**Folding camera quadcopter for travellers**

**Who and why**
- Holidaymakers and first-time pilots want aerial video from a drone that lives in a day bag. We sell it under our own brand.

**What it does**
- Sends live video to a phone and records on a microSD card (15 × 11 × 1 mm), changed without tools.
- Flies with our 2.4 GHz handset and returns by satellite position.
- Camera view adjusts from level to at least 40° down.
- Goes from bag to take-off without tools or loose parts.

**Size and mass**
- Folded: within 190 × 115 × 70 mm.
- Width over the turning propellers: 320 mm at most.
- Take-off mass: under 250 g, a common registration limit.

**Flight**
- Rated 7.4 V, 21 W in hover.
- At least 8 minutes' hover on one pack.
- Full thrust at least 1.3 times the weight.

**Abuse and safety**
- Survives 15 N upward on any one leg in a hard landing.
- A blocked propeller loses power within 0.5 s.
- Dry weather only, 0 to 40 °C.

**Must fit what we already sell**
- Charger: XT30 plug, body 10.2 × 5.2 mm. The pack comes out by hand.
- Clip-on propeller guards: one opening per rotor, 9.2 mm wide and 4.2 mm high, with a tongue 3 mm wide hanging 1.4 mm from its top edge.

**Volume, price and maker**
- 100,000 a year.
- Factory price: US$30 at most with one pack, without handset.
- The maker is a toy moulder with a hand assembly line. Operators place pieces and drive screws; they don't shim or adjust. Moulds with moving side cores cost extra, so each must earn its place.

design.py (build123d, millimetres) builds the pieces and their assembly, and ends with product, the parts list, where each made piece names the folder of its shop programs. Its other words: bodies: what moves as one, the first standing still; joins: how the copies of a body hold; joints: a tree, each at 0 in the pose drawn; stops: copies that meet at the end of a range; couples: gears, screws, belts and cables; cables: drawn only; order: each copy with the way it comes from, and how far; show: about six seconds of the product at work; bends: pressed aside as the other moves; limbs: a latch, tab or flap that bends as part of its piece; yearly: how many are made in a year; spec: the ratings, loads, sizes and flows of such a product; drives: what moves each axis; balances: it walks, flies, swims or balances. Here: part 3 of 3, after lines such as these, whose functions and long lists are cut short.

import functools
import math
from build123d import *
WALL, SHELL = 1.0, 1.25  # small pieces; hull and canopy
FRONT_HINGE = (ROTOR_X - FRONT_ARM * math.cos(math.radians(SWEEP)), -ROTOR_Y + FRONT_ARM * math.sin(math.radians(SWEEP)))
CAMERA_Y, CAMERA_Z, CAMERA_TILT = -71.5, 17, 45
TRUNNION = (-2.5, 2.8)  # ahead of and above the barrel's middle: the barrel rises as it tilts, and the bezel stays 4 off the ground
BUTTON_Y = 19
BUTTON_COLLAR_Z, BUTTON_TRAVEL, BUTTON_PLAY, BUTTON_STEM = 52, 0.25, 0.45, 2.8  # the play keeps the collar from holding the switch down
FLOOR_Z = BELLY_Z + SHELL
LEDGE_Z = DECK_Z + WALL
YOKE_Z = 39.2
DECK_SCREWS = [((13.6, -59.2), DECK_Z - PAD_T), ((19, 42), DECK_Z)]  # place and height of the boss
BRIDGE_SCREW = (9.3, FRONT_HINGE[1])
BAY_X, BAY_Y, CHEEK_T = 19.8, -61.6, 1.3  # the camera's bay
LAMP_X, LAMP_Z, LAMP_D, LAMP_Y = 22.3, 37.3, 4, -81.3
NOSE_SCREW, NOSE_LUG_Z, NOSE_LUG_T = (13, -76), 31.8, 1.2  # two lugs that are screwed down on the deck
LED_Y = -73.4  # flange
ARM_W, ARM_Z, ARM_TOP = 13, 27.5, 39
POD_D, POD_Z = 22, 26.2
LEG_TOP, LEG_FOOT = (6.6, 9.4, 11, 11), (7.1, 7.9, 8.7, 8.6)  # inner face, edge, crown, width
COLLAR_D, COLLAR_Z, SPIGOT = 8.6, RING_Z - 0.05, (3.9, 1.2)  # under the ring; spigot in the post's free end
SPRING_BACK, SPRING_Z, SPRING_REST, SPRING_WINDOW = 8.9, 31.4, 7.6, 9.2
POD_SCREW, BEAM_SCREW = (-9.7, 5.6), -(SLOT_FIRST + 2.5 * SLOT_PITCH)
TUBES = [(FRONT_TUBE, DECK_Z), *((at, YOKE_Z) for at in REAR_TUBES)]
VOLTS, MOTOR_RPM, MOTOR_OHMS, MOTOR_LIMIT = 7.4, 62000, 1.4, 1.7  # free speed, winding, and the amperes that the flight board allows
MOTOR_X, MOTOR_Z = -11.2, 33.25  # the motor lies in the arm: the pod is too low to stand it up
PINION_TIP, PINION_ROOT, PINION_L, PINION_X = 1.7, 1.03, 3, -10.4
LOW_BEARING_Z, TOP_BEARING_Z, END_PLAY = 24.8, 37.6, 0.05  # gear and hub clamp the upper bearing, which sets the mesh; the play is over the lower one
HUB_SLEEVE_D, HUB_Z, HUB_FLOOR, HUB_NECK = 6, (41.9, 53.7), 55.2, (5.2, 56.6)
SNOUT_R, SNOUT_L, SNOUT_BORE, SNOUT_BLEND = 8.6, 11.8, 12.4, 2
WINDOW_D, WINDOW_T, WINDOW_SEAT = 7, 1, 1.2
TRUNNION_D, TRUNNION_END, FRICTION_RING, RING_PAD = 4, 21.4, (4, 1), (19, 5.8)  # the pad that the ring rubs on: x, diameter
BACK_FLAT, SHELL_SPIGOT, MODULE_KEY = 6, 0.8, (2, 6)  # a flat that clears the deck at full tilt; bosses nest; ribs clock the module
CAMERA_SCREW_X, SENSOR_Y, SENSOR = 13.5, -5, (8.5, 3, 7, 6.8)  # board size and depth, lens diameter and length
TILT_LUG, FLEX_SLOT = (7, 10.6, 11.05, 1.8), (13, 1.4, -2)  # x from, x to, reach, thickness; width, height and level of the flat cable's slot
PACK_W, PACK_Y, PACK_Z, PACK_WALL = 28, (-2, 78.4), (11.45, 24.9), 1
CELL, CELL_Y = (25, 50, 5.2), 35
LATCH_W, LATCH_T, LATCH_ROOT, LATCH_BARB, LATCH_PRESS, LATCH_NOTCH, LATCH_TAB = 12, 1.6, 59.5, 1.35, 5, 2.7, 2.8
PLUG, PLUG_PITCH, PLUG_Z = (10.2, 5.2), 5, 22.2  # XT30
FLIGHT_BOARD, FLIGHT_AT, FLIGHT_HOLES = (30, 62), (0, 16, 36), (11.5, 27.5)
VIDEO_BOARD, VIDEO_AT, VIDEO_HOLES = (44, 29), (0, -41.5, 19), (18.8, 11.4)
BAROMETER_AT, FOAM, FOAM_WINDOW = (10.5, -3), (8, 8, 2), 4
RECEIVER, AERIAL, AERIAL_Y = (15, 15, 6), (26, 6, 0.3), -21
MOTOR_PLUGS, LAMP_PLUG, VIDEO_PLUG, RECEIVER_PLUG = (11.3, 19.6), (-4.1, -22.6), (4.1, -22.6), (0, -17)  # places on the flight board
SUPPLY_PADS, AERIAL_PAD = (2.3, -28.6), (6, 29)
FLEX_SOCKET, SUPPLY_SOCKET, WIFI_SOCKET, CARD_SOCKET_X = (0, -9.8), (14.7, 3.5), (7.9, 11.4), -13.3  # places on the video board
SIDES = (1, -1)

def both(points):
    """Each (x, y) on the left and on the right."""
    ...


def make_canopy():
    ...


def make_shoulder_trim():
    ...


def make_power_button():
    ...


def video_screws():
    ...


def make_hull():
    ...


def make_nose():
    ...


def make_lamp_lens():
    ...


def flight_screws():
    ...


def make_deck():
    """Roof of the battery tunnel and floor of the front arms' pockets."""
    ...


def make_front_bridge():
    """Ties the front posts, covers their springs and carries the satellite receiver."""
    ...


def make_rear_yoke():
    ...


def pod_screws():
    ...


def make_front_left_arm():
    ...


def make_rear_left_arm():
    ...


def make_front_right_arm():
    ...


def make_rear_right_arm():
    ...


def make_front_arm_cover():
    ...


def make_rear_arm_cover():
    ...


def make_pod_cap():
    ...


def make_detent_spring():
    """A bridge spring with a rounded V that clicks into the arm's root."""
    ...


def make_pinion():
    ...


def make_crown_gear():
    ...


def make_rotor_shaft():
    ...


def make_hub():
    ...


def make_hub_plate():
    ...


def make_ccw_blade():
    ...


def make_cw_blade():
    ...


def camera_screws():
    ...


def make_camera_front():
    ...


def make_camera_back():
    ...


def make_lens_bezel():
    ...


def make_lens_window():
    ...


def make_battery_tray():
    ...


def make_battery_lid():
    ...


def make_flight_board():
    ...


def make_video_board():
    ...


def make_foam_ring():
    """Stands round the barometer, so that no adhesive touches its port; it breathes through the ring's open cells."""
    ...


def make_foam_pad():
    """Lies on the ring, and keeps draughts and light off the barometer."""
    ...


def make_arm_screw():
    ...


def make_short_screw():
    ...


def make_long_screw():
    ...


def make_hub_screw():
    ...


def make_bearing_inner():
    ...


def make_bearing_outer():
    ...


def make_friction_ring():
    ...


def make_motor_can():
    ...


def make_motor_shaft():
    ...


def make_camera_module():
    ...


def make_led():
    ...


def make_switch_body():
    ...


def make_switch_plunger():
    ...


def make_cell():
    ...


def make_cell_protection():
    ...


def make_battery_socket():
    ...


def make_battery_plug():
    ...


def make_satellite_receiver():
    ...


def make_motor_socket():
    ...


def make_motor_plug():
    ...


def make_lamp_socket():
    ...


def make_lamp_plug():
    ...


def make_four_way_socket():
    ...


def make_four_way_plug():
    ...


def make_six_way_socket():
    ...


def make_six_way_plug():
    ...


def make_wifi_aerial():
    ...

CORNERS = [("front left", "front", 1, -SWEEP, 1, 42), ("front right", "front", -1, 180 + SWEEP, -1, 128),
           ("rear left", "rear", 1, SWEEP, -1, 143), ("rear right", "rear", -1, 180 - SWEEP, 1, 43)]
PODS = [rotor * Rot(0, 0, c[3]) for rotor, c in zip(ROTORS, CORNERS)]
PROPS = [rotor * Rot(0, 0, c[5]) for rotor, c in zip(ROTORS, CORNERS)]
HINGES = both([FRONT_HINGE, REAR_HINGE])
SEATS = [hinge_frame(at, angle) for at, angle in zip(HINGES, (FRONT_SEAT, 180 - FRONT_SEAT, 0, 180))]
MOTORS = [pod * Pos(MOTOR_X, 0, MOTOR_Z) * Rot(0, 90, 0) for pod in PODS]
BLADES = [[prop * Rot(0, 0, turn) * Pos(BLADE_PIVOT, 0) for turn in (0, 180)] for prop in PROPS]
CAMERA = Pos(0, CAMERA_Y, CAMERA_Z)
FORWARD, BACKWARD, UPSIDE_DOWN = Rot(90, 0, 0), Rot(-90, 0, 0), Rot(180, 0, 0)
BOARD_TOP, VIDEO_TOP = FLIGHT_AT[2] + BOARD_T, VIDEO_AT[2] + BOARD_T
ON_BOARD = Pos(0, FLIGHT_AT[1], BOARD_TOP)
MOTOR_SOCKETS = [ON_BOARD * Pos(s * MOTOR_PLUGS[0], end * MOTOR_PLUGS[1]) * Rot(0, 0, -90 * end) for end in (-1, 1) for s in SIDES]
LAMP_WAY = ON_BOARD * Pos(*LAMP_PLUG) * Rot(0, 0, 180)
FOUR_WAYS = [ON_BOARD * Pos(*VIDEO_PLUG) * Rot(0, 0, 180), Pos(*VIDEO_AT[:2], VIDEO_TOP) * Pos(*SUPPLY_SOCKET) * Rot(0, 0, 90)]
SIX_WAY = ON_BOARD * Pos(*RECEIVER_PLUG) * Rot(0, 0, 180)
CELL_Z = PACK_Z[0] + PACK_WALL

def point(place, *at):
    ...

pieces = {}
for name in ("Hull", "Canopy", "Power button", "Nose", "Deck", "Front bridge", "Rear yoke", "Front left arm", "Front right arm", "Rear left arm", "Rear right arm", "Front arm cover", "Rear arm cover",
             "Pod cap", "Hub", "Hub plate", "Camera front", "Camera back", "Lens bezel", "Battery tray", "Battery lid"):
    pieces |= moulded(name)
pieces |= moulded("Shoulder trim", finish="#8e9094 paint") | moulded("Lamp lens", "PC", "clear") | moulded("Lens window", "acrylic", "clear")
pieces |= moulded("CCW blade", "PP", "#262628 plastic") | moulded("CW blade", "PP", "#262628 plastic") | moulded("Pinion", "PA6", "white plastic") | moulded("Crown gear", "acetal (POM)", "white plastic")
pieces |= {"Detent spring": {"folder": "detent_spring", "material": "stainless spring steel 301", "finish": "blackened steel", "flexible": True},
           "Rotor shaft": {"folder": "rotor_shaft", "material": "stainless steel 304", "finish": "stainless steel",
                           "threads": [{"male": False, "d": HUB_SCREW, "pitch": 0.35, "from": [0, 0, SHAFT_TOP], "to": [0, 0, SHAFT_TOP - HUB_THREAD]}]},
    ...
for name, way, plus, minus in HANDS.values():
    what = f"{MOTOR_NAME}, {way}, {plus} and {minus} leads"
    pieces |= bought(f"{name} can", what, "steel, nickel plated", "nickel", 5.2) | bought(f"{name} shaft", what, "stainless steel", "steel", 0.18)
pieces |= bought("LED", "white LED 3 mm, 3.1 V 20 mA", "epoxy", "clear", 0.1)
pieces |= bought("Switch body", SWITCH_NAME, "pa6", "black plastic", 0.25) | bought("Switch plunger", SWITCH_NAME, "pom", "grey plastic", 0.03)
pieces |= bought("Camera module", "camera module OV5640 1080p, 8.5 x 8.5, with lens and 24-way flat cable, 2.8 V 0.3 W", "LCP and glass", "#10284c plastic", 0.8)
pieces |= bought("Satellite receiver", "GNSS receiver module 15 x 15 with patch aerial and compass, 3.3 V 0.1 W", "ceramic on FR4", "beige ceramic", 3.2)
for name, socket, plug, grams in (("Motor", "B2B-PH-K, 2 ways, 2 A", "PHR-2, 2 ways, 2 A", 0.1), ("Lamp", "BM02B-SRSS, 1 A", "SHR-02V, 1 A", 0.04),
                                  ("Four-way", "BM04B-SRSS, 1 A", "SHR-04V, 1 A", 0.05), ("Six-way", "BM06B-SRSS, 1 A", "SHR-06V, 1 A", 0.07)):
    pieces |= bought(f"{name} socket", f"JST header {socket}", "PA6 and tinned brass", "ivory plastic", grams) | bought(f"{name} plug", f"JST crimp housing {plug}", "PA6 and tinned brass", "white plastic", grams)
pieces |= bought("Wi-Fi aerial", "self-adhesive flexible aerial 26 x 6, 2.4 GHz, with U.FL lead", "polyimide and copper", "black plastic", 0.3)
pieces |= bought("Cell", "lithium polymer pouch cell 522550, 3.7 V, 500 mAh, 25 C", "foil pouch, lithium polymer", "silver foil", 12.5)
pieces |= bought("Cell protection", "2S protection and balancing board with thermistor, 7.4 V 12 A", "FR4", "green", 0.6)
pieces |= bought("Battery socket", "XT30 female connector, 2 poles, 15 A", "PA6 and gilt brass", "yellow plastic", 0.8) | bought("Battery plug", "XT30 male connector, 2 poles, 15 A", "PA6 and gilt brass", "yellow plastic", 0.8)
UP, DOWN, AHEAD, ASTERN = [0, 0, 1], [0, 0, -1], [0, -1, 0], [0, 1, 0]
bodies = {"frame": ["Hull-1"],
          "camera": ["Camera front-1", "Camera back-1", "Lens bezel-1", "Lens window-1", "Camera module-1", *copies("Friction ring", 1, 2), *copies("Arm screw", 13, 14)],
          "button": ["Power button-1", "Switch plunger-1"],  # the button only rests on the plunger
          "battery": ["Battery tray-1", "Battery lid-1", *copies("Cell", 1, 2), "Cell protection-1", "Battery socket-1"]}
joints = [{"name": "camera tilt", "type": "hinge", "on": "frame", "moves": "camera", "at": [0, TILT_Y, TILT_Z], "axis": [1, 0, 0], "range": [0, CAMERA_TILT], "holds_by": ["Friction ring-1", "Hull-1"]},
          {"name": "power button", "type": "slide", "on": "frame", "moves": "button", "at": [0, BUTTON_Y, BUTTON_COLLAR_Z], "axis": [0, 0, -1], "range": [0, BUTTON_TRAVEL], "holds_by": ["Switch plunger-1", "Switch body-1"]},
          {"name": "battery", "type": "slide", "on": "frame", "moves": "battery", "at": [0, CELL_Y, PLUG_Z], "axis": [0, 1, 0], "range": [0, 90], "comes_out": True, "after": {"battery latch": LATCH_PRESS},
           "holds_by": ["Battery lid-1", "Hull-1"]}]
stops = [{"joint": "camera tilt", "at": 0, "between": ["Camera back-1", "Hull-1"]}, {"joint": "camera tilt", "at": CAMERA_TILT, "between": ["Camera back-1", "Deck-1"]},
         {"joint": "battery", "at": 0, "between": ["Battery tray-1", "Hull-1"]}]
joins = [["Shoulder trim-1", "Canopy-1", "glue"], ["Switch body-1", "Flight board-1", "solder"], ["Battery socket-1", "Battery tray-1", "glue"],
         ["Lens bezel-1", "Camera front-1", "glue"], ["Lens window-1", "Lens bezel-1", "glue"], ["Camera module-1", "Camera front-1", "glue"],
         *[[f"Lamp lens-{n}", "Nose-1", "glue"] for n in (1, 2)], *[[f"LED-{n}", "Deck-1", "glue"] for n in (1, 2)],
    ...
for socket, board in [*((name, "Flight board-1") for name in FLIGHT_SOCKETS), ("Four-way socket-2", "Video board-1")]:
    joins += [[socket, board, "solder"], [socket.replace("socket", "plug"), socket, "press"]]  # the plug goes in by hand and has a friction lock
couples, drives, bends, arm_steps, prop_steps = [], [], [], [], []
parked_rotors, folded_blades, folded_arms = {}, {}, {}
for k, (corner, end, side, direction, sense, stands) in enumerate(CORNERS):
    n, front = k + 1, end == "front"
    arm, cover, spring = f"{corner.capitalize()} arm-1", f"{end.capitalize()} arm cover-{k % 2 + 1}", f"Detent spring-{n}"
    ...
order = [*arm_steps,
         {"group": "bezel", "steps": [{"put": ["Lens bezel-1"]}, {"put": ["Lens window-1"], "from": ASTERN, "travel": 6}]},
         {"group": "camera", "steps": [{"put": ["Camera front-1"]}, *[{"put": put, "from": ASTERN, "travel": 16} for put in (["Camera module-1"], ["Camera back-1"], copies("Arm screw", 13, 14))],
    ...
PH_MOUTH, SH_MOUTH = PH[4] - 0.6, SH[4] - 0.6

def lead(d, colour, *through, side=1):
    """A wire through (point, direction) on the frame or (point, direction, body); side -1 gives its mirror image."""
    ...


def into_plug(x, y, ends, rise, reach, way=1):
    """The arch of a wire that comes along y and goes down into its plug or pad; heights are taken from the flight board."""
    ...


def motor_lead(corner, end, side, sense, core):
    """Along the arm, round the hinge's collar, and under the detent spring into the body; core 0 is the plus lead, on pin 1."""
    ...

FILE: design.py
# Rails
#   VBAT  7.4 V, 7.3 A peak: two cells (12.5 A), their protection board (12 A), the XT30 pair and two 20 AWG leads to J1 of the flight board
#   VMOT  7.4 V, 6.8 A peak: from VBAT through the main switch Q8, which is open unless the running controller holds ARM high
#   VSW   7.4 V, 0.5 A: from VBAT through the latch Q5, which the power button sets
#   +3V3  0.1 A: regulator U5 on the flight board, for controller, gyro, barometer, radio and satellite receiver
#   Video 3.3 V 0.6 A (step-down U2), 1.1 V 0.3 A (step-down U5), 1.8 V 0.1 A (U6), 2.8 V 0.05 A (U3) and 1.5 V 0.1 A (U4): on the video board, from VSW through J8 to J1
# Loads and sensors
#   Motors: switches Q1 to Q4 with freewheel diodes, plugs J2 to J5, two 28 AWG leads through each arm and its hinge; two turn each way on the same polarity
#     Each takes 0.8 A in hover (6400 rpm at the rotor) and 1.2 A at full throttle (7800 rpm, 0.67 N), and would take 5.3 A stalled
#     The controller reads each current on a shunt (R21 to R24), holds it to 1.7 A by the pulse width, and opens Q8 after 0.2 s at that limit
#   Stop: the power button SW1 pulls the controller's reset line, whatever its program does; Q1 to Q4 and Q8 open, and stay open until it is armed again
#   Lamps, 20 mA at most: both in series, switch Q7, resistor R17, two-way plug J7
#   Satellite receiver and compass: USART2 and I2C on J9, six-way lead; video board: USART1 on J8, four-way lead
#   Gyro U2 and barometer U3: I2C on the flight board
#   Camera: parallel port of the video processor, flat cable to J2 of the video board; its tilt is set by hand
#   Aerials: a quarter-wave wire on J6 of the flight board, and a coaxial lead from J4 of the video board to the belly
cables = [motor_lead(corner, end, side, sense, core) for corner, end, side, _, sense, _ in CORNERS for core in (0, 1)]
# Battery leads, outside and inside the pack, and the lamps' leads
for side, colour in zip(SIDES, ("black", "red")):
    x, y = PLUG_PITCH / 2, PACK_Y[0] - 12.2
    cables += [lead(1.5, colour, ((x, y, PLUG_Z), AHEAD), ((x, y - 6.5, PLUG_Z + 6.5), UP), ((x, y - 9, 40), UP), *into_plug(*SUPPLY_PADS, 0, 8.5, 5.3), side=side),
               lead(1.5, colour, ((x, PACK_Y[0] + 7.7, PLUG_Z), ASTERN, "battery"), ((x, CELL_Y - CELL[1] / 2 - 0.8, PLUG_Z), ASTERN, "battery"), side=side)]
    x, z = LAMP_PLUG[0] + side / 2, LAMP_Z + 1.25
    cables.append(lead(0.6, "white" if side > 0 else "blue", ((side * LAMP_X, LED_Y + 2.1, z), (-side, 0, 0)), ((side * 16, LED_Y + 2.1, z), (-side, 0, 0)), *(((side * 12.9, y, z - 0.5), ASTERN) for y in (-68, -58)),
                       ((side * 3 - 2, -43, z + 1), (-side * 0.3 - 0.3, 1, 0.2)), ((x - 3, -28, 44), (0, 1, 0.4)), *into_plug(x, LAMP_PLUG[1], SH_MOUTH, 11.2, 4)))
cables.append(lead(0.6, "yellow", *(((side * LAMP_X, LED_Y + 2.1, LAMP_Z - 1.25), (-1, 0, 0)) for side in SIDES)))
# Leads of the satellite receiver and the video board, from pin 1 on: supply, ground and signals
for k, colour in enumerate(("red", "black", "yellow", "green", "white", "blue")):
    x = 2.5 - k
    cables.append(lead(0.6, colour, ((x, FRONT_HINGE[1] + RECEIVER[1] / 2, YOKE_Z + WALL + 1), ASTERN), ((x, -24, 49.6), ASTERN), *into_plug(x, RECEIVER_PLUG[1], SH_MOUTH, 12.8, 4)))
    if k < 4:
        x, y = VIDEO_AT[0] + SUPPLY_SOCKET[0], VIDEO_AT[1] + SUPPLY_SOCKET[1] + k - 1.5
        cables.append(lead(0.6, colour, ((x, y, VIDEO_TOP + SH_MOUTH), UP), ((x, y, LEDGE_Z + 1), UP), ((9.6 - 1.2 * k, -27, 44 - 0.5 * k), (-0.35, 1, 0.7)),
                           *into_plug(VIDEO_PLUG[0] + 1.5 - k, VIDEO_PLUG[1], SH_MOUTH, 11.2, 4)))
# Both aerials, and the camera's flat cable, which is 12.5 wide and drawn by its thickness
flex_y, wifi_y, aerial_y = VIDEO_AT[1] + FLEX_SOCKET[1], VIDEO_AT[1] + WIFI_SOCKET[1], FLIGHT_AT[1] + AERIAL_PAD[1]
cables += [lead(0.2, "amber", ((0, CAMERA_Y + SENSOR_Y + SENSOR[1], CAMERA_Z), ASTERN, "camera"), *(((0, CAMERA_Y + y, CAMERA_Z + FLEX_SLOT[2]), ASTERN, "camera") for y in (4, 8.2)),
                ((0, flex_y - 7.6, 24.6), ASTERN), ((0, flex_y - 6, 22.6), DOWN), ((0, flex_y - 4.4, VIDEO_TOP + 1), ASTERN), ((0, flex_y + 1.8, VIDEO_TOP + 0.2), ASTERN)),
           lead(1.1, "grey", *(((WIFI_SOCKET[0], y, VIDEO_TOP + 2), ASTERN) for y in (wifi_y, AERIAL_Y - 5)), *(((WIFI_SOCKET[0], AERIAL_Y, z), DOWN) for z in (VIDEO_TOP - 3, FLOOR_Z + AERIAL[2]))),
           lead(0.8, "white", ((AERIAL_PAD[0], aerial_y - 24, BOARD_TOP + 9), ASTERN), *into_plug(*AERIAL_PAD, 0, 9, 4))]

HOVER = 1800
LANDING = 15  # newtons on one leg in a hard landing
show = [{"move": {"power button": BUTTON_TRAVEL}, "seconds": 0.2}, {"light": True, "move": {"power button": 0}, "seconds": 0.2},
        {"move": {name: HOVER / 2 for name in parked_rotors} | {"camera tilt": CAMERA_TILT}, "seconds": 1.5, "steady": True},
        {"move": {name: HOVER + angle for name, angle in parked_rotors.items()} | {"camera tilt": 0}, "seconds": 1.7, "steady": True},
        {"move": folded_blades, "seconds": 0.8}, {"move": folded_arms, "seconds": 1.6}]

product = {"name": "Folding camera quadcopter", "yearly": 100000, "pieces": pieces, "bodies": bodies, "joins": joins, "joints": joints, "stops": stops, "couples": couples, "drives": drives, "bends": bends,
           "limbs": [{"name": "battery latch", "of": "Battery lid-1", "box": [[-LATCH_W / 2 - 0.3, LATCH_ROOT, PACK_Z[1] - 1], [LATCH_W / 2 + 0.3, PACK_Y[1] + LATCH_TAB + 1, PACK_Z[1] + 3]],
                      "at": [0, LATCH_ROOT, PACK_Z[1] + PACK_WALL - LATCH_T / 2], "axis": [-1, 0, 0], "range": [0, LATCH_PRESS]}],
           "cables": cables, "order": order, "show": show, "balances": True,
           "spec": {"grams": 160,
                    "volts": VOLTS, "watts": 21,  # in hover
                    "loads": [{"on": f"{end} arm cover-1", "newtons": LANDING, "way": UP, "at": point(pod, LEG_FOOT[1], 0, 0)} for end, pod in (("Front", PODS[0]), ("Rear", PODS[2]))]}}

if __name__ == "__main__":
    arm_screw, short_screw, long_screw, hub_screw = make_arm_screw(), make_short_screw(), make_long_screw(), make_hub_screw()
    inner, outer, can, motor_shaft = make_bearing_inner(), make_bearing_outer(), make_motor_can(), make_motor_shaft()
    o_ring, led, cell, cw_blade = make_friction_ring(), make_led(), make_cell(), make_cw_blade()
    assembly = Compound(children=[
        Location() * make_hull(),  # Hull-1
        Location() * make_canopy(),  # Canopy-1
        Location() * make_shoulder_trim(),  # Shoulder trim-1
        Location() * make_power_button(),  # Power button-1
        Location() * make_nose(),  # Nose-1
        *[Pos(x, LAMP_Y, z) * FORWARD * make_lamp_lens() for x, z in both([(LAMP_X, LAMP_Z)])],  # Lamp lens
        *[Pos(x, LED_Y + 0.95, z) * FORWARD * led for x, z in both([(LAMP_X, LAMP_Z)])],  # LED
        Location() * make_deck(),  # Deck-1
        Location() * make_front_bridge(),  # Front bridge-1
        Location() * make_rear_yoke(),  # Rear yoke-1
        *[seat * Pos(-SPRING_BACK, 0, SPRING_Z) * make_detent_spring() for seat in SEATS],  # Detent spring
        PODS[0] * make_front_left_arm(),  # Front left arm-1
        PODS[1] * make_front_right_arm(),  # Front right arm-1
        PODS[2] * make_rear_left_arm(),  # Rear left arm-1
        PODS[3] * make_rear_right_arm(),  # Rear right arm-1
        *[pod * make_front_arm_cover() for pod in PODS[:2]],  # Front arm cover

        *[pod * make_rear_arm_cover() for pod in PODS[2:]],  # Rear arm cover
        *[pod * make_pod_cap() for pod in PODS],  # Pod cap
        *[MOTORS[k] * can for k in (1, 2)],  # Motor can
        *[MOTORS[k] * can for k in (0, 3)],  # Reverse motor can
        *[MOTORS[k] * motor_shaft for k in (1, 2)],  # Motor shaft
        *[MOTORS[k] * motor_shaft for k in (0, 3)],  # Reverse motor shaft
        *[motor * Pos(0, 0, PINION_X - MOTOR_X) * Rot(0, 0, 180) * make_pinion() for motor in MOTORS],  # Pinion
        *[pod * make_crown_gear() for pod in PODS],  # Crown gear
        *[prop * make_rotor_shaft() for prop in PROPS],  # Rotor shaft
        *[pod * Pos(0, 0, z) * outer for pod in PODS for z in (TOP_BEARING_Z, LOW_BEARING_Z)],  # Bearing outer ring
        *[pod * Pos(0, 0, z) * inner for pod in PODS for z in (TOP_BEARING_Z, LOW_BEARING_Z)],  # Bearing inner ring
        *[prop * make_hub() for prop in PROPS],  # Hub
        *[prop * make_hub_plate() for prop in PROPS],  # Hub plate
        *[prop * Pos(0, 0, HUB_NECK[1] + WALL) * hub_screw for prop in PROPS],  # Hub screw
        *[place * make_ccw_blade() for place in BLADES[0] + BLADES[3]],  # CCW blade
        *[place * cw_blade for place in BLADES[1] + BLADES[2]],  # CW blade
        CAMERA * make_camera_front(),  # Camera front-1
        CAMERA * make_camera_back(),  # Camera back-1
        CAMERA * Pos(0, -SNOUT_L, 0) * FORWARD * make_lens_bezel(),  # Lens bezel-1
        CAMERA * Pos(0, -SNOUT_L - WINDOW_SEAT, 0) * FORWARD * make_lens_window(),  # Lens window-1
        CAMERA * Pos(0, SENSOR_Y, 0) * FORWARD * make_camera_module(),  # Camera module-1
        *[CAMERA * Pos(s * (RING_PAD[0] + BAY_X) / 2, *TRUNNION) * Rot(0, 90, 0) * o_ring for s in SIDES],  # Friction ring
        Pos(*FLIGHT_AT) * make_flight_board(),  # Flight board-1
        ON_BOARD * Pos(*BAROMETER_AT) * make_foam_ring(),  # Foam ring-1
        ON_BOARD * Pos(*BAROMETER_AT, FOAM[2]) * make_foam_pad(),  # Foam pad-1
        Pos(*VIDEO_AT) * make_video_board(),  # Video board-1
        Pos(0, BUTTON_Y, BOARD_TOP) * make_switch_body(),  # Switch body-1
        Pos(0, BUTTON_Y, BOARD_TOP) * make_switch_plunger(),  # Switch plunger-1
        Pos(0, FRONT_HINGE[1], YOKE_Z + WALL) * make_satellite_receiver(),  # Satellite receiver-1
        *[place * make_motor_socket() for place in MOTOR_SOCKETS],  # Motor socket
        *[place * make_motor_plug() for place in MOTOR_SOCKETS],  # Motor plug
        LAMP_WAY * make_lamp_socket(),  # Lamp socket-1
        LAMP_WAY * make_lamp_plug(),  # Lamp plug-1
        *[place * make_four_way_socket() for place in FOUR_WAYS],  # Four-way socket
        *[place * make_four_way_plug() for place in FOUR_WAYS],  # Four-way plug
        SIX_WAY * make_six_way_socket(),  # Six-way socket-1
        SIX_WAY * make_six_way_plug(),  # Six-way plug-1
        Pos(0, AERIAL_Y, FLOOR_Z) * make_wifi_aerial(),  # Wi-Fi aerial-1
        Location() * make_battery_tray(),  # Battery tray-1
        Location() * make_battery_lid(),  # Battery lid-1
        *[Pos(0, CELL_Y, CELL_Z + k * CELL[2]) * cell for k in range(2)],  # Cell
        Pos(0, CELL_Y - CELL[1] / 2, CELL_Z + 0.5) * make_cell_protection(),  # Cell protection-1
        Pos(0, PACK_Y[0] + PACK_WALL + 0.2, PLUG_Z) * make_battery_socket(),  # Battery socket-1
        Pos(0, PACK_Y[0] - 0.2, PLUG_Z) * make_battery_plug(),  # Battery plug-1
        *[pod * Pos(*at, POD_Z - WALL) * UPSIDE_DOWN * arm_screw for pod in PODS for at in pod_screws()],  # Arm screw
        *[pod * Pos(BEAM_SCREW, 0, ARM_Z + 1.2) * UPSIDE_DOWN * arm_screw for pod in PODS],  # Arm screw
        *[CAMERA * Pos(x, WALL + SHELL_SPIGOT, z) * BACKWARD * arm_screw for x, z in camera_screws()],  # Arm screw
        *[Pos(*at, VIDEO_TOP) * short_screw for at in video_screws()],  # Short screw
        *[Pos(*at, NOSE_LUG_Z + NOSE_LUG_T) * short_screw for at in both([NOSE_SCREW])],  # Short screw
        *[Pos(*at, LEDGE_Z) * short_screw for at in both([DECK_SCREWS[1][0]])],  # Short screw
        *[Pos(*at, YOKE_Z + WALL) * short_screw for at in both([BRIDGE_SCREW])],  # Short screw
        *[Pos(*at, BOARD_TOP) * short_screw for at in flight_screws()],  # Short screw
        *[Pos(*at, top - WALL) * UPSIDE_DOWN * long_screw for tube, top in TUBES for at in both([tube])],  # Long screw
        *[Pos(*at, LEDGE_Z) * long_screw for at in both([DECK_SCREWS[0][0]])],  # Long screw
        *[Pos(*at, YOKE_Z + WALL) * long_screw for at in HINGES[:2]],  # Long screw
        *[Pos(*at, COLLAR_Z - WALL) * UPSIDE_DOWN * long_screw for at in HINGES[2:]],  # Long screw
    ])
